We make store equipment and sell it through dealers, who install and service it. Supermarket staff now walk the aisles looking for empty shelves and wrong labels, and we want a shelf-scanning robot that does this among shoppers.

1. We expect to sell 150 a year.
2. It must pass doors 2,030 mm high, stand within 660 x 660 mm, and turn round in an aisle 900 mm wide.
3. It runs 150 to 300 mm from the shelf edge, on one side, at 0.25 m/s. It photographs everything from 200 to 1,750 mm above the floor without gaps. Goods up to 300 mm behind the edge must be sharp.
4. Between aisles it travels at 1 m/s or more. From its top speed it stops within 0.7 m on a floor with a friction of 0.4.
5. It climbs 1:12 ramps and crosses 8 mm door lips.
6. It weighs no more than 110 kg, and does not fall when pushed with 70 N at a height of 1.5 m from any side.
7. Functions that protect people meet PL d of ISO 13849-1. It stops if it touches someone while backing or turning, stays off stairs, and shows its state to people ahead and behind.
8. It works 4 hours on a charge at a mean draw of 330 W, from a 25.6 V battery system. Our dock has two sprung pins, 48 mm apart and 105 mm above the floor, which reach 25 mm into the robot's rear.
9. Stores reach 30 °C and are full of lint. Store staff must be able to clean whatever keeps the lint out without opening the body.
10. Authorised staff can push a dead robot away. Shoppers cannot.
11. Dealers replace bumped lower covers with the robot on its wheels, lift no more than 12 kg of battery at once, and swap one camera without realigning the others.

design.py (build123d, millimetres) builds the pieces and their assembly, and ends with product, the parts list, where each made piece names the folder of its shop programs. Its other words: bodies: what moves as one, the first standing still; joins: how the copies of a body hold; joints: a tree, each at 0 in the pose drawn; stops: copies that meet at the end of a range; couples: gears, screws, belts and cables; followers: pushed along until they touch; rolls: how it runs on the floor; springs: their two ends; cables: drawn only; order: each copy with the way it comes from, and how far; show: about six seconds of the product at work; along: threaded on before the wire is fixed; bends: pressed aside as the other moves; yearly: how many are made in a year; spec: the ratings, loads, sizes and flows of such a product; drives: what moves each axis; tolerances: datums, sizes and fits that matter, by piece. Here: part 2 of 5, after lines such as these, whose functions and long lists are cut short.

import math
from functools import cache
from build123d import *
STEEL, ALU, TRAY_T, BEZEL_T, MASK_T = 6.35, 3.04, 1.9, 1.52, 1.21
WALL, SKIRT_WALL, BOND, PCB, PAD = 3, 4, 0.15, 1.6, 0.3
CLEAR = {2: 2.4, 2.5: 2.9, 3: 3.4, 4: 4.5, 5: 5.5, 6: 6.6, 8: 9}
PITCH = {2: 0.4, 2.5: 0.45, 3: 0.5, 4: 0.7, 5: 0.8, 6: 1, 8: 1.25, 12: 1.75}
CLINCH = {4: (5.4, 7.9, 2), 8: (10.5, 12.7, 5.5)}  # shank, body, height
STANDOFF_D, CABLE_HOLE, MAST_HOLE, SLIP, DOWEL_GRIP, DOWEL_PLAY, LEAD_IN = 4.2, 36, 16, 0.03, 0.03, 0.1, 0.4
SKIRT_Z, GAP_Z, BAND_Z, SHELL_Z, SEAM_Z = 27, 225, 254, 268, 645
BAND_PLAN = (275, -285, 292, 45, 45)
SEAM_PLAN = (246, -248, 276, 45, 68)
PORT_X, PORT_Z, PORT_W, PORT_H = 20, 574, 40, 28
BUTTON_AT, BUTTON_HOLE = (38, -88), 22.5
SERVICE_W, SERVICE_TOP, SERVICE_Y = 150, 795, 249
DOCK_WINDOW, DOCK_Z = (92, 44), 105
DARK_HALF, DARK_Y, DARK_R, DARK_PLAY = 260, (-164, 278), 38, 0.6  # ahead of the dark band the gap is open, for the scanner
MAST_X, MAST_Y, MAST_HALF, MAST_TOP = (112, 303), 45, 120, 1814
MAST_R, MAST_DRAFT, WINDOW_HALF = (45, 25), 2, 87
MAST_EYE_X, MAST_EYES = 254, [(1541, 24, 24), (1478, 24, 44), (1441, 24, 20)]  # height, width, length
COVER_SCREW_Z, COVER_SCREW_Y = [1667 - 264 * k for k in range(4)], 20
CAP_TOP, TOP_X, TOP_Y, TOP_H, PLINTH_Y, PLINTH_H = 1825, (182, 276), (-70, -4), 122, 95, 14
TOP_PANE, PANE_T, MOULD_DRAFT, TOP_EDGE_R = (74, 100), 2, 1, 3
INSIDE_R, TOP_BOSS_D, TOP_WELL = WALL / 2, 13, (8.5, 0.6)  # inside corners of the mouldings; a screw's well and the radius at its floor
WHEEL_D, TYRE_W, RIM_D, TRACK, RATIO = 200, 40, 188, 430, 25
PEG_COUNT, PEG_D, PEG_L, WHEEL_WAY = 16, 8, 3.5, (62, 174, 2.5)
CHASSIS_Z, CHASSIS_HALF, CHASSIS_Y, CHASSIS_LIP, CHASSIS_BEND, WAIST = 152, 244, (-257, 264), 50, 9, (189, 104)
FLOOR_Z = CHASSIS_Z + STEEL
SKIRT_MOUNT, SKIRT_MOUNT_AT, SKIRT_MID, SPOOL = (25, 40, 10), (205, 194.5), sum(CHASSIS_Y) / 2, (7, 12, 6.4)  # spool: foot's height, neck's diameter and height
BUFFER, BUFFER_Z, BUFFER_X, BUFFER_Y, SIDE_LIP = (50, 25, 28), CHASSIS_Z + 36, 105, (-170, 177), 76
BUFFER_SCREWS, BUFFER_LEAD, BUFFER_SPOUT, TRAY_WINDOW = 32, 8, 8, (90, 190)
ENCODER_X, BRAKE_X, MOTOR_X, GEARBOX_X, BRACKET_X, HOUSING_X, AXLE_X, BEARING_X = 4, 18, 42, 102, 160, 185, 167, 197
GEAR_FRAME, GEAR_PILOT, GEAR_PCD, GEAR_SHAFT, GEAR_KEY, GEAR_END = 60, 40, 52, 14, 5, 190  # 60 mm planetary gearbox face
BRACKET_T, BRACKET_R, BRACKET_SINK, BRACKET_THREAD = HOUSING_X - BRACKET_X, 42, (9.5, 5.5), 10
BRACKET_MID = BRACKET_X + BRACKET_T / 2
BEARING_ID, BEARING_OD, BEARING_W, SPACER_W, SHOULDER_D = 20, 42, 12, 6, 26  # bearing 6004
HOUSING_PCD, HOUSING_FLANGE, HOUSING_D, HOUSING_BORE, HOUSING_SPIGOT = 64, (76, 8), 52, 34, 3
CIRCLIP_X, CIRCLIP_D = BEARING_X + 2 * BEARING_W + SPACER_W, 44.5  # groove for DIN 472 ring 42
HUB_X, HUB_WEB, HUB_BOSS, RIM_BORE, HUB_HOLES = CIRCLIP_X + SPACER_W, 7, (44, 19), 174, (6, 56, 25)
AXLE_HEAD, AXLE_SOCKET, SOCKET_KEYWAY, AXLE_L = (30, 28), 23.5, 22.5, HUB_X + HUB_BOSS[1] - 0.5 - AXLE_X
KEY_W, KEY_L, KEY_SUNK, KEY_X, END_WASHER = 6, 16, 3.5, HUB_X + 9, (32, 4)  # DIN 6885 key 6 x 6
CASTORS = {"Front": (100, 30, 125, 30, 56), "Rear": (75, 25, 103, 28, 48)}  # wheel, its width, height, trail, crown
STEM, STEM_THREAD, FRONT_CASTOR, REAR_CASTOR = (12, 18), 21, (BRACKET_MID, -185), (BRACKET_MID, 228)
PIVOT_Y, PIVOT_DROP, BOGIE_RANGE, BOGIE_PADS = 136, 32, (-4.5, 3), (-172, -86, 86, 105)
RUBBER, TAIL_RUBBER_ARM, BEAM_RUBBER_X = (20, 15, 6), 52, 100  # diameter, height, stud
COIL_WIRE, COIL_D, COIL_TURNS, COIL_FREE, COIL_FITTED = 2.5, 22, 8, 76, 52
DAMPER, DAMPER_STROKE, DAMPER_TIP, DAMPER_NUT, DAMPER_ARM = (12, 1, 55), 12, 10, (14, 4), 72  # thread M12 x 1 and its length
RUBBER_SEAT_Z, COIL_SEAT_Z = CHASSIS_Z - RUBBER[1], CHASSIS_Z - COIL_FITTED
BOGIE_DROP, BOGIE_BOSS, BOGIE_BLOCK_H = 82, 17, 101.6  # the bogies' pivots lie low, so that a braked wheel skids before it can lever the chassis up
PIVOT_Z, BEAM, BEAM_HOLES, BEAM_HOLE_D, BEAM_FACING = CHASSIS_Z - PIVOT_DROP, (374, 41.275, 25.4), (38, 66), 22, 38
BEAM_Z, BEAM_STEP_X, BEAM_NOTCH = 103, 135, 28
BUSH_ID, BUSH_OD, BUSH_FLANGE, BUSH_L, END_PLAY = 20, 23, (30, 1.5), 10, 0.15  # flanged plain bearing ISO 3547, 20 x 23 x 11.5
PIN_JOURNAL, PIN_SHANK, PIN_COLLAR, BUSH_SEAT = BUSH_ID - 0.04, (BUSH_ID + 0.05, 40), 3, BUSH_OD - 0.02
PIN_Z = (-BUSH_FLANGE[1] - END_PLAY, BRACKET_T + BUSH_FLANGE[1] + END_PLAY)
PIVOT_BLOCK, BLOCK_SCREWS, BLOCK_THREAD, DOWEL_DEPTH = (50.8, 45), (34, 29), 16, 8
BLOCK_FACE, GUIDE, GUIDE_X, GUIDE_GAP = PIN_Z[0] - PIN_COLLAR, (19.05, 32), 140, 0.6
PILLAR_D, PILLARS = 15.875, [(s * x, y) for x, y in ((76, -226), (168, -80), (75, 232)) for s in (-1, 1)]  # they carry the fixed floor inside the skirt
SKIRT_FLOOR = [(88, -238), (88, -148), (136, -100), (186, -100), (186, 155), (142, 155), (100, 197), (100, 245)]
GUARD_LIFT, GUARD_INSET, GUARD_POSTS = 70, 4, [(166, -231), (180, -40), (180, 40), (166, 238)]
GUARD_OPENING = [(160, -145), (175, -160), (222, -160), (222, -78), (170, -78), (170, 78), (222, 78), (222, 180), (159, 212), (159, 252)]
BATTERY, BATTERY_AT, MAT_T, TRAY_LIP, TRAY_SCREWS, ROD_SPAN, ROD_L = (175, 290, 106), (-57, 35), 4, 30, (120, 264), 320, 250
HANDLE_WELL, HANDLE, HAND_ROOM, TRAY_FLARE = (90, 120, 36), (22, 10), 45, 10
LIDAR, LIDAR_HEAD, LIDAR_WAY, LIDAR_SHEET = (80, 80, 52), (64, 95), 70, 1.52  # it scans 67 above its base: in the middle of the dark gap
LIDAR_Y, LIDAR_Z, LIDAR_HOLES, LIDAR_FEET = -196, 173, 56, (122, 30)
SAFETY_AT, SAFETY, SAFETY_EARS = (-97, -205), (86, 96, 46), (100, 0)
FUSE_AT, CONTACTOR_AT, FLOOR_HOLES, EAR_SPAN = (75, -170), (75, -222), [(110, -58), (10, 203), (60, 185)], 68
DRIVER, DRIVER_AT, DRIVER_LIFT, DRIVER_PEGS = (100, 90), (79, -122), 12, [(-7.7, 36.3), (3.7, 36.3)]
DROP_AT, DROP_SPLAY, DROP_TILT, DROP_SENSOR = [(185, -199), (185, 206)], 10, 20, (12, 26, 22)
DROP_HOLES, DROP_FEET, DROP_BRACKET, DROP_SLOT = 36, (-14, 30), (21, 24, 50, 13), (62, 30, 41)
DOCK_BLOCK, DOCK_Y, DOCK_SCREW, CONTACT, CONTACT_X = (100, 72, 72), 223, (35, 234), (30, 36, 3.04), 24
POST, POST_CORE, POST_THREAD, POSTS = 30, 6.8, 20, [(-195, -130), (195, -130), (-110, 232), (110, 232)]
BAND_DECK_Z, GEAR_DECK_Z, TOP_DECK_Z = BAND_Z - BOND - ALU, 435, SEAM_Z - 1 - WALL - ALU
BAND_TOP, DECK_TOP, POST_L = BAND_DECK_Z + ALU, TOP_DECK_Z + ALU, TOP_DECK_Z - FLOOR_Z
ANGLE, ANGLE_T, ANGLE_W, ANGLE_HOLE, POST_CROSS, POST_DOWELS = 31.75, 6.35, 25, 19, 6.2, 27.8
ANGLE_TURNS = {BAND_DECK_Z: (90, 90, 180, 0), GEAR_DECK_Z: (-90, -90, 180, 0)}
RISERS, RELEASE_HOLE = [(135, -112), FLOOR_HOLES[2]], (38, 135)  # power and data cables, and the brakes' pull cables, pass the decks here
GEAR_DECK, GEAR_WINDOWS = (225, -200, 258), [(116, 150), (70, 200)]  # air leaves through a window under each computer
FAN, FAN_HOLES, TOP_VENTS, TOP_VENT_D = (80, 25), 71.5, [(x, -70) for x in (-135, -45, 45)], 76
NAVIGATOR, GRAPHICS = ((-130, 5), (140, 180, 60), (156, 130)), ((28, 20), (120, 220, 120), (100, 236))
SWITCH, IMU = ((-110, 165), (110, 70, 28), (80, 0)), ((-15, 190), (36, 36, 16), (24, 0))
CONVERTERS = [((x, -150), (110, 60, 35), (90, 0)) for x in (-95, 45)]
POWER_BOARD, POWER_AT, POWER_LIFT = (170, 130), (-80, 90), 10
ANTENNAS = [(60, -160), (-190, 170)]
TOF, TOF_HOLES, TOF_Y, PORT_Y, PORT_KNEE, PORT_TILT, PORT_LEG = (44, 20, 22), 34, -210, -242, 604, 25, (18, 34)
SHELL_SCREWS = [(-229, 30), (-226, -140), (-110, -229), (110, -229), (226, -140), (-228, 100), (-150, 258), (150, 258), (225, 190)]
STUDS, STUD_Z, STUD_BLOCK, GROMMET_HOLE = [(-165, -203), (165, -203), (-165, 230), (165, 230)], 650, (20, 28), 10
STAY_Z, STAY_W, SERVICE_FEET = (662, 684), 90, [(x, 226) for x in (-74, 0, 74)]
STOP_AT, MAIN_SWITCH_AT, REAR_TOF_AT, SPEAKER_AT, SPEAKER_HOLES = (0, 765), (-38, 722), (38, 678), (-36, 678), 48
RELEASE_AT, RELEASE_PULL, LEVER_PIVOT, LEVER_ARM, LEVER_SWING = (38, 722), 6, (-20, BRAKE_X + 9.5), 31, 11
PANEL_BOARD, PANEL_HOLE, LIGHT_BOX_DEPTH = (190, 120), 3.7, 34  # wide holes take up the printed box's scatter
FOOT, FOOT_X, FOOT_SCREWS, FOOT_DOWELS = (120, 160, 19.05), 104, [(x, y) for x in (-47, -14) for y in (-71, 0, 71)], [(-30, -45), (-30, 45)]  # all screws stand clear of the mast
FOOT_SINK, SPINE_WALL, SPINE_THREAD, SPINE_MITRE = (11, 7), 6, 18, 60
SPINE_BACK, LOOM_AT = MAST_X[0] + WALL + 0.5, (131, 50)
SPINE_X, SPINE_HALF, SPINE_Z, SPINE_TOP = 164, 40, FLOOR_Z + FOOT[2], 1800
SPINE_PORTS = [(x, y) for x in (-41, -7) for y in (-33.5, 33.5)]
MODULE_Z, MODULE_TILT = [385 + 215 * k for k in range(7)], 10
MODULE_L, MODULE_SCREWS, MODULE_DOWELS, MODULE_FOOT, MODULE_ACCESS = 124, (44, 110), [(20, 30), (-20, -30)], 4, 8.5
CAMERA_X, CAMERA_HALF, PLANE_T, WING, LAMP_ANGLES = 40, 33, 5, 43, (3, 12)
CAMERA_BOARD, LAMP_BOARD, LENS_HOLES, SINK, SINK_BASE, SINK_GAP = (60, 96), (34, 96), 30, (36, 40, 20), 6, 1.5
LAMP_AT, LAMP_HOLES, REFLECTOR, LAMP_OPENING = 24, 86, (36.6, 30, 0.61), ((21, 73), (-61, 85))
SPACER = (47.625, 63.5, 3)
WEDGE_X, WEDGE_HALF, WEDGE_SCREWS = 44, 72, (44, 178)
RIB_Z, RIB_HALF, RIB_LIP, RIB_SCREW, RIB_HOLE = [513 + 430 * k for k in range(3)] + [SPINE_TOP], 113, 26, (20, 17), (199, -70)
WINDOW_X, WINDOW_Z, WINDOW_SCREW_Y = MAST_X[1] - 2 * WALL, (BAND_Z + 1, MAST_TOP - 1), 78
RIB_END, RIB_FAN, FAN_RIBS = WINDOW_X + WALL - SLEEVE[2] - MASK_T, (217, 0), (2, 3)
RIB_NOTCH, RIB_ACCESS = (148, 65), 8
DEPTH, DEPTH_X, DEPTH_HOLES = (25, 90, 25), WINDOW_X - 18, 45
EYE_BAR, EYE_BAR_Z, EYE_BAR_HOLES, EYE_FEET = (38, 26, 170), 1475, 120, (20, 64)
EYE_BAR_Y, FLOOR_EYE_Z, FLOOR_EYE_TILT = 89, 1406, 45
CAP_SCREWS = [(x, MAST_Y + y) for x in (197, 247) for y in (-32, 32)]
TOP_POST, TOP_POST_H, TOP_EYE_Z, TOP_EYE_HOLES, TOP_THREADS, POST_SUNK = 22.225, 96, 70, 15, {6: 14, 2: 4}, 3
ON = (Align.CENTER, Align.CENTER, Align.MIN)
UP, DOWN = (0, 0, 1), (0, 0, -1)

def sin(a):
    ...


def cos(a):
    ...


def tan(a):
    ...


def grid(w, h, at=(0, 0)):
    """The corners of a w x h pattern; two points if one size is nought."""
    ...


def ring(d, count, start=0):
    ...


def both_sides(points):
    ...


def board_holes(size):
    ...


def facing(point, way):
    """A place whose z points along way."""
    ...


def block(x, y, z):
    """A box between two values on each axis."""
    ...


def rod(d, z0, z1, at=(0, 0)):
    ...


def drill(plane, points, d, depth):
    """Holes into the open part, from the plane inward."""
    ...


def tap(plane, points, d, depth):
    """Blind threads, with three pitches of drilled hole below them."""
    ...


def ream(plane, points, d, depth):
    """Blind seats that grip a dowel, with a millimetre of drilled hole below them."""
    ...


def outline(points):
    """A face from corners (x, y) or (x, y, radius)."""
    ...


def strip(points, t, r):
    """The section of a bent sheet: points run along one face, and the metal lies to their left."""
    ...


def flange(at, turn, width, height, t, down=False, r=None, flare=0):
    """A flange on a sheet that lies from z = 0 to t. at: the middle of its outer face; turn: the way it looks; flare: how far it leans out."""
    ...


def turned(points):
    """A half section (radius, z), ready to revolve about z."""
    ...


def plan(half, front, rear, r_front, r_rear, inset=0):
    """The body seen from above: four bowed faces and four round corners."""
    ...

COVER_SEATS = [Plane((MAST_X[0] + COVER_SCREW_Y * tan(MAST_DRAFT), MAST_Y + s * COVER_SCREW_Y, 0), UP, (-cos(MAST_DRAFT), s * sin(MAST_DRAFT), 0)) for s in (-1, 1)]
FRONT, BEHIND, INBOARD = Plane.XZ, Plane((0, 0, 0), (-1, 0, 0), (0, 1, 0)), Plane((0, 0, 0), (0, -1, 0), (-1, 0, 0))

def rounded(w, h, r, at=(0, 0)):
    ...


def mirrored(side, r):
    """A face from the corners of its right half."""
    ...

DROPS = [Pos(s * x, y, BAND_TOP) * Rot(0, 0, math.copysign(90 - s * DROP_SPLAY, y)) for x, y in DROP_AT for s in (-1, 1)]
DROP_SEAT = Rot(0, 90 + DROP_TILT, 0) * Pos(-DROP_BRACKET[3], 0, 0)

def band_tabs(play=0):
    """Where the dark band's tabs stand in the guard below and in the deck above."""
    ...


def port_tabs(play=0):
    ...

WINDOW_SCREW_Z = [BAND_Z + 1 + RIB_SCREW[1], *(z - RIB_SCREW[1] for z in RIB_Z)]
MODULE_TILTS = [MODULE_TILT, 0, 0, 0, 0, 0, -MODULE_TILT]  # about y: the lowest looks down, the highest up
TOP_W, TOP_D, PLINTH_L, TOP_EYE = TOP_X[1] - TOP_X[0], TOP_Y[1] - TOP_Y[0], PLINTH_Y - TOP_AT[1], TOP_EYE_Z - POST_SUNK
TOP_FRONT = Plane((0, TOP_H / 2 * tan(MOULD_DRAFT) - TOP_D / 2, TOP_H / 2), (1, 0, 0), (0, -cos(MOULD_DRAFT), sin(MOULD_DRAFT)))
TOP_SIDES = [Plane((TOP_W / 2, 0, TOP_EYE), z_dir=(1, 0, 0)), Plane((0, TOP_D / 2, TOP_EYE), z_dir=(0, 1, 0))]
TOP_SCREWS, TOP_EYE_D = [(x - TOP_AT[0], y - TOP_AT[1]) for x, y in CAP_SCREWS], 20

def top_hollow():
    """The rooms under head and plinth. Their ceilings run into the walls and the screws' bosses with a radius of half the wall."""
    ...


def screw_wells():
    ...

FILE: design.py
def pane_seat(out=1):
    """The rebate for the pane and the opening behind it, drawn out to the front."""
    steps = ((TOP_PANE[0] + 0.6, TOP_PANE[1] + 0.6, PANE_T + 0.05), (TOP_PANE[0] - 10, TOP_PANE[1] - 10, WALL + 1))
    return [Solid.extrude(TOP_FRONT.offset(-deep) * rounded(w, h, 4), (0, -deep - out, 0)) for w, h, deep in steps]


def make_top_housing(drilled=True):
    with BuildPart() as plinth:
        extrude(rounded(TOP_W - 2, PLINTH_L, 8, (0, PLINTH_L / 2)), PLINTH_H, taper=MOULD_DRAFT)
        fillet(plinth.edges().group_by(Axis.Z)[-1], TOP_EDGE_R)
    with BuildPart() as top:
        extrude(rounded(TOP_W, TOP_D, 8), TOP_H, taper=MOULD_DRAFT)
        fillet(top.edges().group_by(Axis.Z)[-1], TOP_EDGE_R)
        add(plinth.part)
        fillet([e for e in top.edges(Select.NEW) if e.center().Z > 1], INSIDE_R)  # where the head rises from the plinth
        add([top_hollow(), *pane_seat(), *screw_wells()], mode=Mode.SUBTRACT)
        drill(Plane.XY.offset(WALL), TOP_SCREWS, CLEAR[4], WALL)
        for face in [Plane.XY.offset(TOP_H), *TOP_SIDES * drilled]:
            drill(face, [(0, 0)], TOP_EYE_D, 6)
    return top.part


def make_top_window():
    with BuildPart() as pane:
        extrude(rounded(*TOP_PANE, 4), -PANE_T)
    return pane.part


# ================================================================ drive base: all of it
FOOT_AT = (FOOT_X, MAST_Y)
FOOT_SCREWS_AT, FOOT_DOWELS_AT = ([(FOOT_X + x, MAST_Y + y) for x, y in some] for some in (FOOT_SCREWS, FOOT_DOWELS))
RODS = grid(0, ROD_SPAN, BATTERY_AT)
DRIVER_POSTS = both_sides([(DRIVER_AT[0] + x, DRIVER_AT[1] + y) for x, y in board_holes(DRIVER)])
# each pivot's z runs along its pin, from the inner face of what swings on it; its y points up
PIVOTS = [*(Plane((s * BRACKET_X, PIVOT_Y, CHASSIS_Z - BOGIE_DROP), (0, s, 0), (s, 0, 0)).location for s in (-1, 1)), Plane((0, FRONT_CASTOR[1] + BEAM[2] / 2, PIVOT_Z), (1, 0, 0), (0, -1, 0)).location]
BLOCK_TOPS = [Plane((0, drop, BLOCK_FACE - PIVOT_BLOCK[1] / 2), (-1, 0, 0), (0, 1, 0)) for drop in (BOGIE_DROP, BOGIE_DROP, PIVOT_DROP)]
PIVOT_SCREWS, PIVOT_DOWELS = ([tuple((pivot * top.location * Pos(*p)).position)[:2] for pivot, top in zip(PIVOTS, BLOCK_TOPS) for p in grid(BLOCK_SCREWS[0], long)] for long in (BLOCK_SCREWS[1], 0))
GUIDES = both_sides([(GUIDE_X, FRONT_CASTOR[1] + (BEAM[2] + GUIDE[0]) / 2 + GUIDE_GAP)])
POST_DOWELS_AT = [p for at in POSTS for p in grid(POST_DOWELS, 0, at)]  # they stand in two of each post's slots
POWER_EARS, LIDAR_SCREWS = [*grid(EAR_SPAN, 0, FUSE_AT), *grid(EAR_SPAN, 0, CONTACTOR_AT), *grid(*SAFETY_EARS, SAFETY_AT)], grid(*LIDAR_FEET, (0, LIDAR_Y))
SKIRT_MOUNTS = [(s * SKIRT_MOUNT_AT[0], SKIRT_MID + way * SKIRT_MOUNT_AT[1]) for way in (-1, 1) for s in (-1, 1)]
RUBBERS = [*both_sides([(BRACKET_MID, PIVOT_Y + TAIL_RUBBER_ARM)]), *both_sides([(BEAM_RUBBER_X, FRONT_CASTOR[1])])]
DAMPERS = both_sides(grid(0, 2 * DAMPER_ARM, (BRACKET_MID, PIVOT_Y)))
CHASSIS_TAPS = {4: [*LIDAR_SCREWS, *both_sides(GUARD_POSTS)], 5: [*grid(*TRAY_SCREWS, BATTERY_AT), *both_sides([DOCK_SCREW])], 6: [*GUIDES, *RODS, *SKIRT_MOUNTS, *RUBBERS]}
CHASSIS_DRILLS = {STANDOFF_D: DRIVER_POSTS, 6 + DOWEL_PLAY: PIVOT_DOWELS, CLINCH[8][0]: FOOT_SCREWS_AT}
BUFFERS = [*(Plane((s * BUFFER_X, y, BUFFER_Z), (1, 0, 0), (0, y, 0)).location for y in CHASSIS_Y for s in (-1, 1)),
           *(Plane((s * CHASSIS_HALF, y, BUFFER_Z), (0, 1, 0), (s, 0, 0)).location for s in (-1, 1) for y in BUFFER_Y)]


def make_chassis():
    """Its four wings, ahead of the wheels and behind them, lie open once the skirt is off: they take the jack and the workshop stand."""
    (x, y), bend = WAIST, STEEL + CHASSIS_BEND
    half, front, rear = CHASSIS_HALF - bend, CHASSIS_Y[0] + bend, CHASSIS_Y[1] - bend
    side = [(half, front, 12), (half, -y, 6), (x, -y, 6), (x, y, 6), (half, y, 6), (half, rear, 12)]
    with BuildPart() as chassis:
        extrude(outline(side + [(-a, b, r) for a, b, r in side[::-1]]), STEEL)
        add([flange((0, end, 0), turn, 2 * half - 40, CHASSIS_LIP, STEEL, r=CHASSIS_BEND) for end, turn in zip(CHASSIS_Y, (-90, 90))])
        add([flange((s * CHASSIS_HALF, at, 0), 90 - s * 90, SIDE_LIP, CHASSIS_LIP, STEEL, r=CHASSIS_BEND) for s in (-1, 1) for at in BUFFER_Y])
        for seat in BUFFERS:
            lip = Plane(Pos(0, 0, -CHASSIS_Z) * seat)
            drill(lip, grid(BUFFER_SCREWS, 0), CLEAR[5], STEEL)
            drill(lip, [(0, 0)], BUFFER_LEAD, STEEL)
        top = Plane.XY.offset(STEEL)
        extrude(rounded(*TRAY_WINDOW, 20, BATTERY_AT), STEEL, mode=Mode.SUBTRACT)
        with Locations(*[(x, y, STEEL) for x, y in PIVOT_SCREWS]):
            CounterSinkHole(CLEAR[6] / 2, HEADS["ISO10642"][6][0] / 2, STEEL, 90)
        drill(top, PILLARS, CLEAR[6], STEEL)
        drill(top, POSTS, CLEAR[8], STEEL)
        drill(top, FOOT_DOWELS_AT + POST_DOWELS_AT, 8 - DOWEL_GRIP, STEEL)
        drill(top, FLOOR_HOLES, CABLE_HOLE, STEEL)
        drill(top, DAMPERS, DAMPER[0], STEEL)
        for d, points in [*CHASSIS_TAPS.items(), *CHASSIS_DRILLS.items()]:
            drill(top, points, d, STEEL)
    return chassis.part


BRACKET_PIVOT, TAIL_Y = (PIVOT_Y, CHASSIS_Z - BOGIE_DROP - WHEEL_D / 2), CASTORS["Rear"][2] - WHEEL_D / 2
BRACKET_TAIL = Plane((REAR_CASTOR[1], TAIL_Y, BRACKET_T / 2), (1, 0, 0), (0, -1, 0))


def bracket_outline(seats=True):
    """The bogie seen along the wheel's axis: a hollow seats the coil spring, and a ledge the rubber one. Its two top pads are the last stops, behind springs and dampers."""
    pad = lambda along, swing: tuple((Pos(*BRACKET_PIVOT) * Rot(0, 0, -swing) * Pos(along, BOGIE_DROP)).position)[:2]
    (nose, tail), low, heel = BOGIE_RANGE, BRACKET_PIVOT[1] - BOGIE_BOSS, PIVOT_Y + BOGIE_BOSS
    start, front, rear, end = map(pad, BOGIE_PADS, (nose, nose, tail, tail))
    hollow, ledge = COIL_SEAT_Z - WHEEL_D / 2, RUBBER_SEAT_Z - WHEEL_D / 2
    top = [(*rear, 2), (rear[0], ledge, 7), (heel, ledge, 20), (PIVOT_Y - DAMPER_ARM + COIL_D + 8, hollow, 20), (front[0], hollow, 7), (*front, 16)] if seats else [(*rear, 0), (*front, 0)]
    return outline([(-BRACKET_R, low, 36), (heel, low, BOGIE_BOSS), (heel, TAIL_Y, 28), (end[0], TAIL_Y, 3), (*end, 3), *top, (*start, 32)])


def lead_ins(part, *diameters):
    chamfer([e for e in part.edges().filter_by(GeomType.CIRCLE) if e.is_closed and any(abs(2 * e.radius - d) < 0.01 for d in diameters)], LEAD_IN)


def make_drive_bracket():
    """The bogie arm. Both faces are alike, so that one piece serves left and right."""
    with BuildPart() as bracket:
        extrude(bracket_outline(), BRACKET_T)
        face = Plane.XY.offset(BRACKET_T)
        drill(face, [(0, 0)], GEAR_PILOT, BRACKET_T)
        drill(face, [BRACKET_PIVOT], BUSH_SEAT, BRACKET_T)
        lead_ins(bracket, GEAR_PILOT, BUSH_SEAT)
        drill(face, ring(GEAR_PCD, 4, 45), CLEAR[5], BRACKET_T)
        drill(face, ring(HOUSING_PCD, 4), 5 - PITCH[5], BRACKET_T)
        for side in (face, Plane((0, 0, 0), (1, 0, 0), DOWN)):
            drill(side, ring(GEAR_PCD, 4, 45), *BRACKET_SINK)
            drill(side, ring(HOUSING_PCD, 4), 5, BRACKET_THREAD)
        tap(BRACKET_TAIL, [(0, 0)], STEM[0], STEM_THREAD)
    return bracket.part


BEAM_UNDER, BEAM_MID = Plane((0, CASTORS["Front"][2] - PIVOT_Z, BEAM[2] / 2), (1, 0, 0), (0, -1, 0)), BEAM_Z - PIVOT_Z + BEAM[1] / 2
BEAM_SEAT, BEAM_END = Plane((0, RUBBER_SEAT_Z - PIVOT_Z, BEAM[2] / 2), (1, 0, 0), (0, 1, 0)), BEAM_Z + BEAM[1] - CASTORS["Front"][2]
BEAM_CORNER = Vector(BEAM[0] / 2, BEAM_MID + BEAM[1] / 2)
BEAM_SWING = round(math.degrees(math.asin(PIVOT_DROP / BEAM_CORNER.length) - math.atan2(BEAM_CORNER.Y, BEAM_CORNER.X)), 2)  # until an end meets the chassis


def beam_steps():
    """Under both ends, for the castors."""
    long = BEAM[0] / 2 + 4 - BEAM_STEP_X
    return [BEAM_UNDER * rounded(long, BEAM[2] + 30, 0, at) for at in grid(2 * BEAM_STEP_X + long, 0)]


def beam_notches():
    """In the top, for the rubber springs."""
    return [BEAM_SEAT * rounded(BEAM_NOTCH, BEAM[2] + 30, 0, at) for at in grid(2 * BEAM_RUBBER_X, 0)]


def make_castor_beam():
    with BuildPart() as beam:
        extrude(rounded(*BEAM[:2], 0, (0, BEAM_MID)), BEAM[2])
        face = Plane.XY.offset(BEAM[2])
        drill(face, [(0, 0)], BEAM_FACING, BEAM[2] - BRACKET_T)
        drill(face, [(0, 0)], BUSH_SEAT, BEAM[2])
        lead_ins(beam, BUSH_SEAT)
        drill(face, both_sides([(x, BEAM_MID) for x in BEAM_HOLES]), BEAM_HOLE_D, BEAM[2])
        extrude(beam_steps() + beam_notches(), BEAM[1], mode=Mode.SUBTRACT)
        drill(BEAM_UNDER, grid(2 * FRONT_CASTOR[0], 0), STEM[0], BEAM_END)
    return beam.part


def pivot_block(top, high):
    side, long = PIVOT_BLOCK
    with BuildPart() as holder:
        face = Plane.XY.offset(BLOCK_FACE)
        extrude(face * rounded(side, high, 0, (0, top.origin.Y - high / 2)), -long)
        drill(face, [(0, 0)], BUSH_ID, long)
        chamfer(holder.edges().filter_by(GeomType.CIRCLE).sort_by(Axis.Z)[-1], LEAD_IN)
        tap(top, grid(*BLOCK_SCREWS), 6, BLOCK_THREAD)
        ream(top, grid(BLOCK_SCREWS[0], 0), 6, DOWEL_DEPTH)
    return holder.part


def make_pivot_block():
    return pivot_block(BLOCK_TOPS[2], PIVOT_BLOCK[0])


def make_bogie_block():
    return pivot_block(BLOCK_TOPS[1], BOGIE_BLOCK_H)


def make_bogie_spring():
    with BuildPart() as spring:
        Cylinder(COIL_D / 2, COIL_FITTED, align=ON)
        Cylinder(COIL_D / 2 - COIL_WIRE, COIL_FITTED, align=ON, mode=Mode.SUBTRACT)
    return spring.part


def make_pivot_pin():
    shank, collar, journal, start, (near, far) = PIN_SHANK[0] / 2, BUSH_FLANGE[0] / 2, PIN_JOURNAL / 2, BLOCK_FACE - PIN_SHANK[1], PIN_Z
    with BuildPart() as pivot:
        revolve(turned([(0, start), (shank - 1, start), (shank, start + 1), (shank, BLOCK_FACE), (collar, BLOCK_FACE), (collar, near), (journal, near), (journal, far - 0.5), (journal - 0.5, far), (0, far)]), Axis.Z)
        tap(Plane.XY.offset(far), [(0, 0)], 8, AXLE_THREAD)
    return pivot.part


def make_beam_guide():
    """Backs the beam's end when one castor strikes a sill."""
    with BuildPart() as guide:
        Cylinder(GUIDE[0] / 2, GUIDE[1], align=ON)
        drill(Plane.XY.offset(GUIDE[1]), [(0, 0)], CLEAR[6], GUIDE[1])
    return guide.part


def make_wheel_guard():
    """The dark gap's floor: it closes the drive bay and roofs both wheels. The skirt's rim slides under it."""
    with BuildPart() as guard:
        extrude(Face(plan(*BAND_PLAN, GUARD_INSET)), BEZEL_T, UP)
        extrude(rounded(100, 2 * (MAST_HALF - GUARD_INSET), MAST_R[1] - GUARD_INSET, (MAST_X[1] - GUARD_INSET - 50, MAST_Y)), BEZEL_T)
        extrude(mirrored(GUARD_OPENING, 6), BEZEL_T, mode=Mode.SUBTRACT)
        extrude(band_tabs(DARK_PLAY) + port_tabs(DARK_PLAY), BEZEL_T, UP, mode=Mode.SUBTRACT)
        drill(Plane.XY.offset(BEZEL_T), [(0, LIDAR_Y)], LIDAR_WAY, BEZEL_T)
        drill(Plane.XY.offset(BEZEL_T), both_sides(GUARD_POSTS), CLEAR[4], BEZEL_T)
    return guard.part


def make_skirt_floor():
    """Keeps splashes and litter from the motors and their drivers."""
    with BuildPart() as floor:
        extrude(mirrored(SKIRT_FLOOR, 10), MASK_T)
        drill(Plane.XY.offset(MASK_T), PILLARS, CLEAR[6], MASK_T)
    return floor.part


def make_skirt_spool():
    (foot, neck, high), bore, rim = SPOOL, CLEAR[6] / 2, SKIRT_MOUNT[0] / 2
    with BuildPart() as spool:
        revolve(turned([(bore, 0), (rim, 0), (rim, foot - 2), (rim - 2, foot), (neck / 2, foot), (neck / 2, foot + high), (bore, foot + high)]), Axis.Z)
    return spool.part


def make_drop_bracket(drilled=True):
    foot, leg, wide, _ = DROP_BRACKET
    with BuildPart() as bracket:
        extrude(Plane.XZ * strip([(-foot, 0), (0, 0), (leg * sin(DROP_TILT), leg * cos(DROP_TILT))], ALU, ALU), wide / 2, both=True)
        if drilled:
            drill(Plane.XY.offset(ALU), grid(0, DROP_FEET[1], (DROP_FEET[0], 0)), 3, ALU)
            drill(Plane(DROP_SEAT), grid(0, DROP_HOLES), 3, ALU)
    return bracket.part


# The housing's spigot only guides it in: the spindle centres itself on the gearbox's shaft, and is turned while its four screws are tightened.
SEAT_Z, GROOVE_Z = BEARING_X - HOUSING_X, CIRCLIP_X - HOUSING_X
HOUSING_L, SPIGOT_D, SEAT_D = GROOVE_Z + 4.5, GEAR_PILOT - 0.3, BEARING_OD - 0.02


def make_bearing_housing():
    bore, seat, spigot, flange_r, snout, groove = (d / 2 for d in (HOUSING_BORE, SEAT_D, SPIGOT_D, HOUSING_FLANGE[0], HOUSING_D, CIRCLIP_D))
    t, low = HOUSING_FLANGE[1], -HOUSING_SPIGOT
    with BuildPart() as housing:
        revolve(turned([(bore, low), (spigot - 0.5, low), (spigot, low + 0.5), (spigot, 0), (flange_r, 0), (flange_r, t), (snout, t), (snout, HOUSING_L - 0.5), (snout - 0.5, HOUSING_L),
                        (seat + 0.5, HOUSING_L), (seat, HOUSING_L - 0.5), (seat, GROOVE_Z + 2), (groove, GROOVE_Z + 2), (groove, GROOVE_Z), (seat, GROOVE_Z), (seat, SEAT_Z), (bore, SEAT_Z)]), Axis.Z)
        drill(Plane.XY.offset(t), ring(HOUSING_PCD, 4), CLEAR[5], t)
    return housing.part


JOURNAL_D, HUB_SEAT_D, SOCKET_D, SOCKET_DRILL = BEARING_ID + 0.01, BEARING_ID - 0.02, GEAR_SHAFT + SLIP, GEAR_SHAFT - 0.5
SPACER_BORE, WASHER_BORE, AXLE_THREAD = BEARING_ID + 0.1, 8.5, 19
JOURNAL_Z = (BEARING_X - AXLE_X, CIRCLIP_X - AXLE_X + 1)


def make_axle():
    head, shoulder, journal, seat = (d / 2 for d in (AXLE_HEAD[0], SHOULDER_D, JOURNAL_D, HUB_SEAT_D))
    with BuildPart() as axle:
        revolve(turned([(0, 0), (head - 0.5, 0), (head, 0.5), (head, AXLE_HEAD[1]), (shoulder, AXLE_HEAD[1]), (shoulder, JOURNAL_Z[0]), (journal, JOURNAL_Z[0]), (journal, JOURNAL_Z[1]),
                        (seat, JOURNAL_Z[1] + 1), (seat, AXLE_L - 1), (seat - 1, AXLE_L), (0, AXLE_L)]), Axis.Z)
        add(rod(SOCKET_D, 0, AXLE_SOCKET), mode=Mode.SUBTRACT)  # takes the gearbox's 14 mm shaft
        add(rod(SOCKET_DRILL, 0, AXLE_SOCKET + 1), mode=Mode.SUBTRACT)
        add(Solid.make_cone(SOCKET_D / 2 + 0.5, SOCKET_D / 2, 0.5), mode=Mode.SUBTRACT)
        extrude(Plane((0, 0, 0), (0, 0, 1), (1, 0, 0)) * rounded(2 * SOCKET_KEYWAY, GEAR_KEY, GEAR_KEY / 2), head, mode=Mode.SUBTRACT)  # open keyway
        extrude(Plane((seat - KEY_SUNK, 0, KEY_X - AXLE_X), (0, 0, 1), (1, 0, 0)) * rounded(KEY_L, KEY_W, KEY_W / 2), KEY_W, mode=Mode.SUBTRACT)
        tap(Plane.XY.offset(AXLE_L), [(0, 0)], 8, AXLE_THREAD)
    return axle.part


def make_axle_spacer():
    with BuildPart() as spacer:
        Cylinder(SHOULDER_D / 2, SPACER_W, align=ON)
        Cylinder(SPACER_BORE / 2, SPACER_W, align=ON, mode=Mode.SUBTRACT)
    return spacer.part

def make_end_washer():
    with BuildPart() as washer:
        Cylinder(END_WASHER[0] / 2, END_WASHER[1], align=ON)
        Cylinder(WASHER_BORE / 2, END_WASHER[1], align=ON, mode=Mode.SUBTRACT)
    return washer.part


RIM_Z, HUB_KEYWAY = (TRACK - TYRE_W) / 2 - HUB_X, 12.8


def peg_seats(z):
    return [Plane(Rot(0, 0, 360 * (k + 0.5) / PEG_COUNT) * facing((RIM_D / 2, 0, z), (1, 0, 0))) for k in range(PEG_COUNT)]


def tyre_pegs(z):
    """Drilled pockets round the rim; the tyre fills them, and is locked against turning and sliding off."""
    peg = Solid.revolve(turned([(0, -PEG_L - 0.3 * PEG_D), (PEG_D / 2, -PEG_L), (PEG_D / 2, 1), (0, 1)]), 360, Axis.Z)
    return [seat.location * peg for seat in peg_seats(z)]


def make_wheel_hub():
    bore, rim, boss, long = BEARING_ID / 2, RIM_D / 2, HUB_BOSS[0] / 2, HUB_BOSS[1]
    with BuildPart() as hub:
        revolve(turned([(bore + 0.5, 0), (RIM_BORE / 2, 0), (RIM_BORE / 2, RIM_Z), (rim, RIM_Z), (rim, HUB_WEB - 1), (rim - 1, HUB_WEB), (boss, HUB_WEB), (boss, long - 1), (boss - 1, long), (bore, long), (bore, 0.5)]), Axis.Z)
        add(block((0, HUB_KEYWAY), (-KEY_W / 2, KEY_W / 2), (0, long)), mode=Mode.SUBTRACT)
        drill(Plane.XY.offset(HUB_WEB), ring(2 * HUB_HOLES[1], HUB_HOLES[0]), HUB_HOLES[2], HUB_WEB)
        add(tyre_pegs(TRACK / 2 - HUB_X), mode=Mode.SUBTRACT)
    return hub.part


def make_tyre():
    r, w, lean = WHEEL_D / 2, TYRE_W / 2, TYRE_W / 2 * tan(1.5)
    with BuildPart() as tyre:
        revolve(turned([(RIM_D / 2, -w), (r - lean, -w, 4), (r, 0), (r - lean, w, 4), (RIM_D / 2, w)]), Axis.Z)
        add(tyre_pegs(0))
    return tyre.part


PILLAR_L, PILLAR_THREAD = CHASSIS_Z - SKIRT_Z - MASK_T, 14


def make_skirt_pillar():
    with BuildPart() as pillar:
        Cylinder(PILLAR_D / 2, PILLAR_L, align=ON)
        for end in (Plane.XY.offset(PILLAR_L), Plane((0, 0, 0), z_dir=DOWN)):
            tap(end, [(0, 0)], 6, PILLAR_THREAD)
    return pillar.part


def make_battery_tray():
    w, long = BATTERY[0] / 2 + 1 + TRAY_T, BATTERY[1] / 2 + 1 + TRAY_T
    with BuildPart() as tray:
        Box(2 * w - 4 * TRAY_T, 2 * long - 4 * TRAY_T, TRAY_T, align=ON)
        add([flange((s * w, 0, 0), 90 - s * 90, 2 * long - 24, TRAY_LIP, TRAY_T, flare=TRAY_FLARE) for s in (-1, 1)])
        add([flange((0, s * long, 0), s * 90, 2 * w - 24, TRAY_LIP, TRAY_T, flare=TRAY_FLARE) for s in (-1, 1)])
        extrude(rounded(*TRAY_WINDOW, 20), TRAY_T, mode=Mode.SUBTRACT)
        drill(Plane.XY.offset(TRAY_T), grid(*TRAY_SCREWS), CLEAR[5], TRAY_T)
    return tray.part


def make_battery_mat():
    with BuildPart() as mat:
        extrude(rounded(BATTERY[0] - 4, BATTERY[1] - 4, 5), MAT_T)
        extrude(rounded(*TRAY_WINDOW, 20), MAT_T, mode=Mode.SUBTRACT)
        drill(Plane.XY.offset(MAT_T), grid(*TRAY_SCREWS), 12, MAT_T)
    return mat.part


def make_battery_clamp():
    with BuildPart() as clamp:
        extrude(Plane.XZ * strip([(-24, 12), (-24, 0), (24, 0), (24, 12)], TRAY_T, TRAY_T), ROD_SPAN / 2 + 10, both=True)
        drill(Plane.XY.offset(TRAY_T), grid(0, ROD_SPAN), CLEAR[6], TRAY_T)
    return clamp.part


def make_lidar_bracket():
    t, foot, leg = LIDAR_SHEET, LIDAR_FEET[0] / 2 + 7, LIDAR[0] / 2 + 4
    h = LIDAR_Z - FLOOR_Z - t
    with BuildPart() as bracket:
        extrude(Plane.XZ * strip([(-foot, 0), (-leg, 0), (-leg, h), (leg, h), (leg, 0), (foot, 0)], t, t), LIDAR_HOLES / 2 + 8, both=True)
        drill(Plane.XY.offset(h + t), grid(LIDAR_HOLES, LIDAR_HOLES), CLEAR[4], t)
        drill(Plane.XY.offset(t), grid(*LIDAR_FEET), CLEAR[4], t)
    return bracket.part


CONTACT_SCREWS = grid(0, 22)


def make_contact_block():
    w, d, h = DOCK_BLOCK
    with BuildPart() as holder:
        Box(w, d, h, align=(Align.CENTER, Align.MIN, Align.MAX))
        add(block((4 - w / 2, w / 2 - 4), (0, d - 7), (-h, -5)), mode=Mode.SUBTRACT)
        drill(Plane.XY, both_sides([(DOCK_SCREW[0], DOCK_SCREW[1] - DOCK_Y)]), CLEAR[5], 5)
        for s in (-1, 1):
            seat = Plane((s * CONTACT_X, d, DOCK_Z - CHASSIS_Z), (-1, 0, 0), (0, 1, 0))
            drill(seat, CONTACT_SCREWS, 4, 7)
            drill(seat, [(0, 0)], 8, 7)  # the lead is soldered to the contact's back
    return holder.part


def make_charge_contact():
    with BuildPart() as contact:
        extrude(rounded(*CONTACT[:2], 3), CONTACT[2])
        with Locations(*[(x, y, CONTACT[2]) for x, y in CONTACT_SCREWS]):
            CounterSinkHole(CLEAR[3] / 2, 3.36, counter_sink_angle=90)
    return contact.part


# ================================================================ body frame: all of it
def post_section():
    slot = [(15, -4.1, 0.4), (12.8, -4.1, 0.4), (12.8, -8.2, 0.5), (10.7, -8.2, 0.5), (6, -3.5, 1), (6, 3.5, 1), (10.7, 8.2, 0.5), (12.8, 8.2, 0.5), (12.8, 4.1, 0.4), (15, 4.1, 0.4), (15, 15, 2)]  # slot 8 of the 30 series
    return outline([(x * cos(a) - y * sin(a), x * sin(a) + y * cos(a), r) for a in range(0, 360, 90) for x, y, r in slot])


POST_FACE, POST_HOLES = Plane.YZ.offset(POST / 2), [(0, z - ANGLE_HOLE - FLOOR_Z) for z in ANGLE_TURNS]  # these holes set the decks' heights


def make_post():
    with BuildPart() as post:
        extrude(post_section(), POST_L)
        add([rod(POST_CORE, 0, POST_L), rod(8, 0, POST_THREAD), rod(8, POST_L - POST_THREAD, POST_L)], mode=Mode.SUBTRACT)
        drill(POST_FACE, POST_HOLES, POST_CROSS, POST)
    return post.part


def make_deck_angle():
    with BuildPart() as angle:
        extrude(Plane.XZ * outline([(0, 0), (0, ANGLE), (ANGLE_T, ANGLE), (ANGLE_T, ANGLE_T), (ANGLE, ANGLE_T), (ANGLE, 0)]), ANGLE_W / 2, both=True)
        drill(Plane.XY.offset(ANGLE_T), [(ANGLE_HOLE, 0)], CLEAR[6], ANGLE_T)
        drill(INBOARD, [(0, ANGLE_HOLE)], 6, ANGLE_T)
    return angle.part


def angle_places(z):
    return [Pos(x, y, z) * Rot(0, 0, turn) * Pos(POST / 2, 0, 0) for (x, y), turn in zip(POSTS, ANGLE_TURNS[z])]


def angle_holes(z):
    return [tuple((p * Pos(ANGLE_HOLE, 0, 0)).position)[:2] for p in angle_places(z)]


NOTCH_X = SPINE_BACK - 2 * ALU


def cut_for_frame(z=None):
    """Every deck leaves room for the mast; the two lower ones also slide over the posts."""
    y = MAST_HALF + 3
    extrude(Pos(0, MAST_Y) * outline([(NOTCH_X, -y, 5), (340, -y), (340, y), (NOTCH_X, y, 5)]), ALU, mode=Mode.SUBTRACT)
    if z:
        extrude([rounded(POST + 3, POST + 3, 1.5, p) for p in POSTS], ALU, mode=Mode.SUBTRACT)
        drill(Plane.XY.offset(ALU), angle_holes(z), CLEAR[6], ALU)


def make_band_deck():
    with BuildPart() as deck:
        extrude(Face(plan(*BAND_PLAN, 2)), ALU, UP)
        cut_for_frame(BAND_DECK_Z)
        left, hand = (BATTERY_AT[0] - BATTERY[0] / 2 - room for room in (10, HAND_ROOM))
        bays = [(45, 206, 5), (45, 245, 10), (-75, 245, 10), (-75, 206, 5), (left, 206, 10), (left, 110, 5), (hand, 110, 10), (hand, -40, 10), (left, -40, 5)]  # for a hand at the plugs and at the grip
        extrude(outline([(left, -136, 10), (NOTCH_X - 4, -136, 10), (NOTCH_X - 4, -78), (120, -78), (120, 168), (NOTCH_X - 20, 168), (NOTCH_X - 20, 206, 10), *bays]), ALU, mode=Mode.SUBTRACT)
        drill(Plane.XY.offset(ALU), [(0, LIDAR_Y)], LIDAR_WAY, ALU)
        extrude(band_tabs(DARK_PLAY), ALU, UP, mode=Mode.SUBTRACT)
        for place in DROPS:
            seat = Plane(Pos(0, 0, -BAND_DECK_Z) * place)
            extrude(seat * rounded(*DROP_SLOT[:2], 6, (DROP_SLOT[2], 0)), -ALU, mode=Mode.SUBTRACT)
            drill(seat, grid(0, DROP_FEET[1], (DROP_FEET[0], 0)), CLEAR[3], ALU)
        drill(Plane.XY.offset(ALU), RISERS[:1], CABLE_HOLE, ALU)
        drill(Plane.XY.offset(ALU), POWER_EARS, CLINCH[4][0], ALU)
    return deck.part


def case_screws(*cases):
    return [p for at, _, span in cases for p in grid(*span, at)]


def make_equipment_deck():
    half, front, rear = GEAR_DECK
    with BuildPart() as deck:
        extrude(outline([(2 * ALU - half, front + 2 * ALU, 5), (half, front + 2 * ALU, 10), (half, rear, 20), (2 * ALU - half, rear, 20)]), ALU)
        add([flange((0, front, 0), -90, 2 * half - 40, 24, ALU), flange((-half, 60, 0), 180, 320, 24, ALU)])
        cut_for_frame(GEAR_DECK_Z)
        extrude([rounded(*size, 15, case[0]) for size, case in zip(GEAR_WINDOWS, (NAVIGATOR, GRAPHICS))], ALU, mode=Mode.SUBTRACT)
        drill(Plane.XY.offset(ALU), case_screws(NAVIGATOR, GRAPHICS, SWITCH, IMU, *CONVERTERS), CLEAR[4], ALU)
        drill(Plane.XY.offset(ALU), RISERS, CABLE_HOLE, ALU)
    return deck.part


POWER_HOLES = [*board_holes(POWER_BOARD), (25, 0)]  # the fifth post takes the push on the fuses and heavy plugs
POWER_POSTS = [(POWER_AT[0] + x, POWER_AT[1] + y) for x, y in POWER_HOLES]


def make_top_deck():
    with BuildPart() as deck:
        extrude(Face(plan(*SEAM_PLAN, 8)), ALU, UP)
        cut_for_frame()
        add(flange((SPINE_BACK, MAST_Y, 0), 0, STAY_W, STAY_Z[1] + 11 - TOP_DECK_Z, ALU))  # stays the mast
        drill(Plane.YZ.offset(SPINE_BACK), [(MAST_Y, z - TOP_DECK_Z) for z in STAY_Z], CLEAR[5], ALU)
        for points, d in ((POSTS, CLEAR[8]), ([*RISERS, RELEASE_HOLE], CABLE_HOLE), (SHELL_SCREWS + SERVICE_FEET, CLINCH[4][0]), (STUDS, GROMMET_HOLE), (POWER_POSTS, STANDOFF_D),
                          (TOP_VENTS, TOP_VENT_D), (ANTENNAS, CLEAR[4]), (grid(TOF_HOLES, 0, (0, TOF_Y)), CLEAR[3])):
            drill(Plane.XY.offset(ALU), points, d, ALU)
    return deck.part


def cut_for_tof(face, at):
    extrude(face * rounded(24, 16, 3, at), -ALU, mode=Mode.SUBTRACT)
    drill(face, grid(TOF_HOLES, 0, at), CLEAR[3], ALU)


PORT_LEAN = Pos(PORT_X, PORT_Y, PORT_KNEE - TOP_DECK_Z) * Rot(PORT_TILT, 0, 0)  # the sensor looks down through the port, at the floor ahead


def make_port_bracket():
    knee, end = (tuple((PORT_LEAN * Pos(0, 0, -along)).position)[1:] for along in (0, PORT_LEG[1]))
    with BuildPart() as bracket:
        extrude(Plane.YZ.offset(-28) * strip([(TOF_Y + 10, 0), (PORT_Y, 0), knee, end], ALU, ALU), 76, (1, 0, 0))
        drill(Plane.XY, grid(TOF_HOLES, 0, (0, TOF_Y)), CLEAR[3], ALU)
        cut_for_tof(Plane(PORT_LEAN * FRONT.location), (0, -PORT_LEG[0]))
    return bracket.part


def make_service_panel():
    seen = lambda p: (-p[0], p[1] - DECK_TOP)
    with BuildPart() as panel:
        extrude(Plane.YZ * strip([(SERVICE_FEET[0][1] - 10, 0), (SERVICE_Y, 0), (SERVICE_Y, SERVICE_TOP + 10 - DECK_TOP)], ALU, ALU), SERVICE_W / 2 + 10, both=True)
        drill(Plane.XY.offset(ALU), SERVICE_FEET, CLEAR[4], ALU)
        face = BEHIND.offset(SERVICE_Y)
        drill(face, [seen(STOP_AT), seen(MAIN_SWITCH_AT), seen(RELEASE_AT)], BUTTON_HOLE, ALU)  # 22 mm panel devices
        cut_for_tof(face, seen(REAR_TOF_AT))
        x, z = seen(SPEAKER_AT)
        drill(face, [(x + a, z + b) for a, b in [(0, 0), *ring(20, 6)]], 6, ALU)
        drill(face, grid(SPEAKER_HOLES, 0, (x, z)), CLEAR[3], ALU)
    return panel.part


# ================================================================ mast: all of it
FOOT_PORTS = [(SPINE_X - FOOT_X + x, y) for x, y in SPINE_PORTS]


def make_mast_foot():
    with BuildPart() as foot:
        extrude(rounded(*FOOT[:2], 6), FOOT[2])
        top = Plane.XY.offset(FOOT[2])
        drill(top, FOOT_SCREWS, CLEAR[8], FOOT[2])
        drill(top, FOOT_DOWELS, 8 + DOWEL_PLAY, FOOT[2])
        drill(top, FOOT_PORTS, CLEAR[6], FOOT[2])
        add([rod(FOOT_SINK[0], 0, FOOT_SINK[1], p) for p in FOOT_PORTS], mode=Mode.SUBTRACT)
    return foot.part


def spine_section():
    """A box with a screw port in each corner and a cable channel on each side. Its back follows the covers' draft."""
    back, h = SPINE_BACK - SPINE_X, SPINE_HALF
    lean = lambda y: back - 0.5 + y * tan(MAST_DRAFT)
    side = [(0, h, 1), (-20, h, 1), (-20, h + 22, 1), (-27, h + 22, 0.5), (-27, h + 19, 0.5), (-23, h + 19, 1), (-23, h, 1), (-44, h, 1), (-44, h + 19, 1),
            (-40, h + 19, 0.5), (-40, h + 22, 0.5), (lean(h + 22), h + 22, 1), (back, 0.5 / tan(MAST_DRAFT), 0)]
    void = [(-6, 27.5, 1), (-13, 27.5, 1), (-13, h - 3, 1), (-35, h - 3, 1), (-35, 27.5, 1), (-43, 27.5, 1)]
    outer, inner = (outline(half + [(x, -y, r) for x, y, r in half[::-1]]).outer_wire() for half in (side, void))
    return Face(outer, [inner, *(Pos(*p) * Wire.make_circle(2.5) for p in SPINE_PORTS)])


SPINE_L = SPINE_TOP - SPINE_Z
LEVEL_Z = [z for z, tilt in zip(MODULE_Z, MODULE_TILTS) if not tilt]
WEDGE_PLACES = [Pos(SPINE_X, MAST_Y, z) * Rot(180 * (tilt < 0), 0, 0) for z, tilt in zip(MODULE_Z, MODULE_TILTS) if tilt]
SPINE_SCREWS = [*(p for z in LEVEL_Z for p in grid(*MODULE_SCREWS, (0, z))), *(p for z in (MODULE_Z[0], MODULE_Z[-1]) for p in grid(*WEDGE_SCREWS, (0, z))),
                *(p for z in WINDOW_SCREW_Z for p in grid(2 * RIB_SCREW[0], 0, (0, z)))]
SPINE_DOWELS = [(y, z + dz) for z in LEVEL_Z for y, dz in MODULE_DOWELS]
SPINE_FACE, SPINE_BACK_FACE = Plane((0, 0, -SPINE_Z), (0, 1, 0), (1, 0, 0)), Plane((SPINE_BACK - SPINE_X, 0, -SPINE_Z), (0, -1, 0), (-1, 0, 0))
SPINE_COVER_FACES = [Plane(Pos(-SPINE_X, -MAST_Y, -SPINE_Z) * seat.location) for seat in COVER_SEATS]


def make_spine():
    with BuildPart() as spine:
        extrude(spine_section(), SPINE_L, UP)
        add([rod(6, 0, SPINE_THREAD, p) for p in SPINE_PORTS], mode=Mode.SUBTRACT)
        drill(SPINE_FACE, SPINE_SCREWS, 4, SPINE_WALL)
        drill(SPINE_FACE, SPINE_DOWELS, 3 - DOWEL_GRIP, SPINE_WALL)
        drill(SPINE_BACK_FACE, [(0, z) for z in STAY_Z], 5, SPINE_WALL)
        split(bisect_by=Plane((0, 0, SPINE_L), z_dir=(-sin(SPINE_MITRE), 0, cos(SPINE_MITRE))), keep=Keep.BOTTOM)  # the mitre clears the covers' vents
        for face in SPINE_COVER_FACES:
            drill(face, [(z, 0) for z in COVER_SCREW_Z], 4, WALL + SPINE_WALL + 1)
    return spine.part


EYE_FEET_AT = [(MAST_EYE_X + x, y) for x, y in grid(EYE_FEET[0], 2 * EYE_FEET[1])]


def rib_blank():
    """A rib fills the mast's section, so that the fans' air must go on upward. A driver reaches its screws through two holes in its front flange."""
    a, b, back, (x, y) = SPINE_X + 2 * ALU, RIB_END - 2 * ALU, MAST_X[0] + 10, RIB_NOTCH
    side = [(b, WINDOW_HALF + 2, 2), (b - 20, RIB_HALF, 6), (back, RIB_HALF, 40), (back, y, 3), (x, y, 3), (x, SPINE_HALF + 5, 3), (a, SPINE_HALF + 5, 1.5)]
    with BuildPart() as rib:
        extrude(outline(side + [(x, -y, r) for x, y, r in side[::-1]]), ALU)
        add([flange((SPINE_X, 0, 0), 180, 2 * SPINE_HALF, RIB_LIP, ALU, True), flange((RIB_END, 0, 0), 0, 2 * WINDOW_HALF - 2, RIB_LIP, ALU, True)])
        drill(Plane.YZ.offset(SPINE_X + ALU), grid(2 * RIB_SCREW[0], 0, (0, ALU - RIB_SCREW[1])), CLEAR[4], ALU)
        drill(Plane.YZ.offset(RIB_END), grid(2 * RIB_SCREW[0], 0, (0, ALU - RIB_SCREW[1])), RIB_ACCESS, ALU)
        drill(Plane.YZ.offset(RIB_END), grid(2 * WINDOW_SCREW_Y, 0, (0, ALU - RIB_SCREW[1])), CLINCH[4][0], ALU)
    return rib.part


def make_bottom_rib():
    return rib_blank()


def make_mast_rib():
    with BuildPart() as rib:
        add(rib_blank())
        drill(Plane.XY.offset(ALU), [RIB_FAN], FAN[0] - 4, ALU)
        drill(Plane.XY.offset(ALU), grid(FAN_HOLES, FAN_HOLES, RIB_FAN), CLINCH[4][0], ALU)
        drill(Plane.XY.offset(ALU), EYE_FEET_AT, CLINCH[4][0], ALU)
        drill(Plane.XY.offset(ALU), grid(0, DEPTH_HOLES, (DEPTH_X, 0)), CLEAR[3], ALU)
    return rib.part


def make_top_rib():
    with BuildPart() as rib:
        add(rib_blank())
        drill(Plane.XY.offset(ALU), [(x, y - MAST_Y) for x, y in CAP_SCREWS], CLINCH[4][0], ALU)
        drill(Plane.XY.offset(ALU), [RIB_HOLE], MAST_HOLE, ALU)
    return rib.part


def make_module_spacer():
    """Brings a level module's lens and lamps up to the pane."""
    deep, wide, wall = SPACER
    with BuildPart() as spacer:
        extrude(rounded(deep, wide, 2 * wall, (deep / 2, 0)), MODULE_L / 2, both=True)
        extrude(rounded(deep - 2 * wall, wide - 2 * wall, wall, (deep / 2, 0)), MODULE_L / 2, both=True, mode=Mode.SUBTRACT)
        drill(Plane.YZ.offset(deep), grid(*MODULE_SCREWS), CLEAR[4], deep)
        drill(Plane.YZ.offset(deep), MODULE_DOWELS, 3 - DOWEL_GRIP, wall)
        drill(Plane.YZ.offset(wall), MODULE_DOWELS, 3 + DOWEL_PLAY, wall)
    return spacer.part


def make_lamp_reflector():
    w, high, t = REFLECTOR[0] / 2, *REFLECTOR[1:]
    with BuildPart() as reflector:
        extrude(Plane.XZ * strip([(-w, high), (-w, 0), (w, 0), (w, high)], t, t), LAMP_BOARD[1] / 2, both=True)
        drill(Plane.XY.offset(t), grid(0, LAMP_HOLES), CLEAR[3], t)
    return reflector.part


def make_sensor_bracket():
    middle = EYE_BAR_Z - RIB_Z[2]
    with BuildPart() as bracket:
        extrude(Plane.YZ * strip([(EYE_FEET[1] - 10, 0), (EYE_BAR_Y, 0), (EYE_BAR_Y, middle + EYE_BAR_HOLES / 2 + 10)], ALU, ALU), EYE_BAR[0] / 2, both=True)
        drill(Plane.XY.offset(ALU), grid(EYE_FEET[0], 0, (0, EYE_FEET[1])), CLEAR[4], ALU)
        drill(BEHIND.offset(EYE_BAR_Y), grid(0, EYE_BAR_HOLES, (0, middle)), CLEAR[4], ALU)
    return bracket.part


WEDGE_SEAT = Pos(WEDGE_X, 0, 0) * Rot(0, MODULE_TILT, 0)


def make_module_wedge():
    leg, end = WEDGE_HALF - ALU, WEDGE_SCREWS[1] / 2 + 9
    under = WEDGE_X - ALU / cos(MODULE_TILT)
    with BuildPart() as wedge:
        path = [(0, end), (0, leg), (under + leg * tan(MODULE_TILT), leg), (under - leg * tan(MODULE_TILT), -leg), (0, -leg), (0, -end)]
        extrude(Plane.XZ * strip(path, ALU, ALU), CAMERA_HALF, both=True)
        drill(Plane.YZ.offset(ALU), grid(*WEDGE_SCREWS), CLEAR[4], ALU)
        seat = Plane(WEDGE_SEAT * Plane.YZ.location)
        drill(seat, grid(*MODULE_SCREWS), CLINCH[4][0], ALU)
        drill(seat, MODULE_DOWELS, 3 - DOWEL_GRIP, ALU)
    return wedge.part


WINGS = [Pos(CAMERA_X, s * CAMERA_HALF, 0) * Rot(0, 0, -s * angle) for s, angle in zip((1, -1), LAMP_ANGLES)]
LAMP_SEATS = [wing * Pos(0, s * LAMP_AT, 0) * Plane.YZ.location for wing, s in zip(WINGS, (1, -1))]
CAMERA_SEAT = Plane.YZ.offset(CAMERA_X).location


def module_section():
    """Three mounting planes: the camera's, and a finned wing for each lamp, with a light shield between them."""
    halves, back = [], CAMERA_X - PLANE_T
    for wing, s in zip(WINGS, (1, -1)):
        fins = [p for u in (37, 29.5, 16.5, 9) for p in ((-PLANE_T, u + 1.25, 0.6), (-PLANE_T - 12, u + 1.25, 0.6), (-PLANE_T - 12, u - 1.25, 0.6), (-PLANE_T, u - 1.25, 0.6))]
        on_wing = [(0, 1, 0.5), (0, WING, 1), (-PLANE_T, WING, 1), *fins, (-PLANE_T, -1, 0.6)]
        on_wing = [(*tuple((wing * Pos(x, s * y, 0)).position)[:2], r) for x, y, r in on_wing]
        root, heel = s * on_wing[0][1], s * on_wing[-1][1]
        shield = [(CAMERA_X, CAMERA_HALF - 2, 0.5), (CAMERA_X + 16, CAMERA_HALF - 2, 0.6), (CAMERA_X + 16, root, 0.6)]
        leg = [(0, heel, 0.6), (0, 13, 0.6), (MODULE_FOOT, 13, 0.6), (MODULE_FOOT, heel - 4, 1), (back, heel - 4, 1)]
        halves.append([*((x, s * y, r) for x, y, r in shield), *on_wing, *((x, s * y, r) for x, y, r in leg)])
    return outline(halves[0] + halves[1][::-1])


def sink_opening():
    return rounded(SINK[0] + 2 * SINK_GAP, SINK[1] + 2 * SINK_GAP, 3.5)


def make_module_bracket():
    with BuildPart() as bracket:
        extrude(module_section(), MODULE_L / 2, both=True)
        face, foot = Plane(CAMERA_SEAT), Plane.YZ.offset(MODULE_FOOT)
        extrude(face * sink_opening(), -PLANE_T, mode=Mode.SUBTRACT)
        drill(face, board_holes(CAMERA_BOARD), 3, PLANE_T)
        drill(face, grid(*MODULE_SCREWS), MODULE_ACCESS, PLANE_T)  # the seat screws go in through these
        drill(foot, grid(*MODULE_SCREWS), CLEAR[4], MODULE_FOOT)
        drill(foot, MODULE_DOWELS, 3 + DOWEL_PLAY, MODULE_FOOT)
        for seat in LAMP_SEATS:
            drill(Plane(seat), grid(0, LAMP_HOLES), 3, PLANE_T)
    return bracket.part


def sink_section():
    w, base, pitch = SINK[0] / 2, SINK_BASE, (SINK[0] - 2) / 5
    fins = [p for x in (1 - w + k * pitch for k in range(6)) for p in ((x - 1, -base, 0.6), (x - 1, -SINK[2], 0.6), (x + 1, -SINK[2], 0.6), (x + 1, -base, 0.6))]
    return outline([(-w, 0, 0.5), *fins[1:-1], (w, 0, 0.5)])


def make_camera_heat_sink():
    with BuildPart() as sink:
        extrude(Plane.XZ * sink_section(), SINK[1] / 2, both=True)
        drill(Plane.XY, grid(0, LENS_HOLES), 2.5, SINK_BASE)
    return sink.part


def flat_part(size, thickness, holes, r=2):
    """A board or a pad with its screw holes."""
    with BuildPart() as flat:
        extrude(rounded(*size, r), thickness)
        for points, d in holes:
            drill(Plane.XY.offset(thickness), points, d, thickness)
    return flat.part


def make_camera_pad():
    return flat_part(CAMERA_BOARD, PAD, [(board_holes(CAMERA_BOARD) + grid(0, LENS_HOLES), 3.4)])


def make_lamp_pad():
    return flat_part(LAMP_BOARD, PAD, [(grid(0, LAMP_HOLES), 3.4)])


def make_camera_board():
    return flat_part(CAMERA_BOARD, PCB, [(board_holes(CAMERA_BOARD), 3.2), (grid(0, LENS_HOLES), 2.7)])


def make_lamp_board():
    return flat_part(LAMP_BOARD, PCB, [(grid(0, LAMP_HOLES), 3.2)])


def make_motor_driver():
    return flat_part(DRIVER, PCB, [(board_holes(DRIVER), 3.2), (DRIVER_PEGS, 3)])


def make_power_board():
    return flat_part(POWER_BOARD, PCB, [(POWER_HOLES, 3.2)])


def make_panel_board():
    return flat_part(PANEL_BOARD, PCB, [(board_holes(PANEL_BOARD), PANEL_HOLE)])


TOP_SEATS = [*(Rot(0, 0, a) * Plane((TOP_POST / 2, 0, TOP_EYE_Z), (0, 1, 0), (1, 0, 0)).location for a in (-90, 0, 90)), Pos(0, 0, TOP_POST_H)]


def make_camera_post():
    with BuildPart() as post:
        Box(TOP_POST, TOP_POST, TOP_POST_H, align=ON)
        tap(Plane((0, 0, 0), z_dir=DOWN), [(0, 0)], 6, TOP_THREADS[6])
        for seat in TOP_SEATS:
            tap(Plane(seat), grid(0, TOP_EYE_HOLES), 2, TOP_THREADS[2])
    return post.part


# ================================================================ bought parts, drawn simply
def revolved(points):
    with BuildPart() as part:
        revolve(turned(points), Axis.Z)
    return part.part


def tube(outer, inner, z0, z1):
    return revolved([(inner / 2, z0), (outer / 2, z0), (outer / 2, z1), (inner / 2, z1)])


HEADS = {"ISO4762": {2: (3.8, 1.5), 2.5: (4.5, 2), 3: (5.5, 2.5), 4: (7, 3), 5: (8.5, 4), 6: (10, 5), 8: (13, 6)},
         "ISO7380": {3: (5.7, 2), 4: (7.6, 2.5), 5: (9.5, 3), 6: (10.5, 4), 8: (14, 5)}, "ISO10642": {3: (6.72, 2), 6: (13.44, 4)}}  # head, key
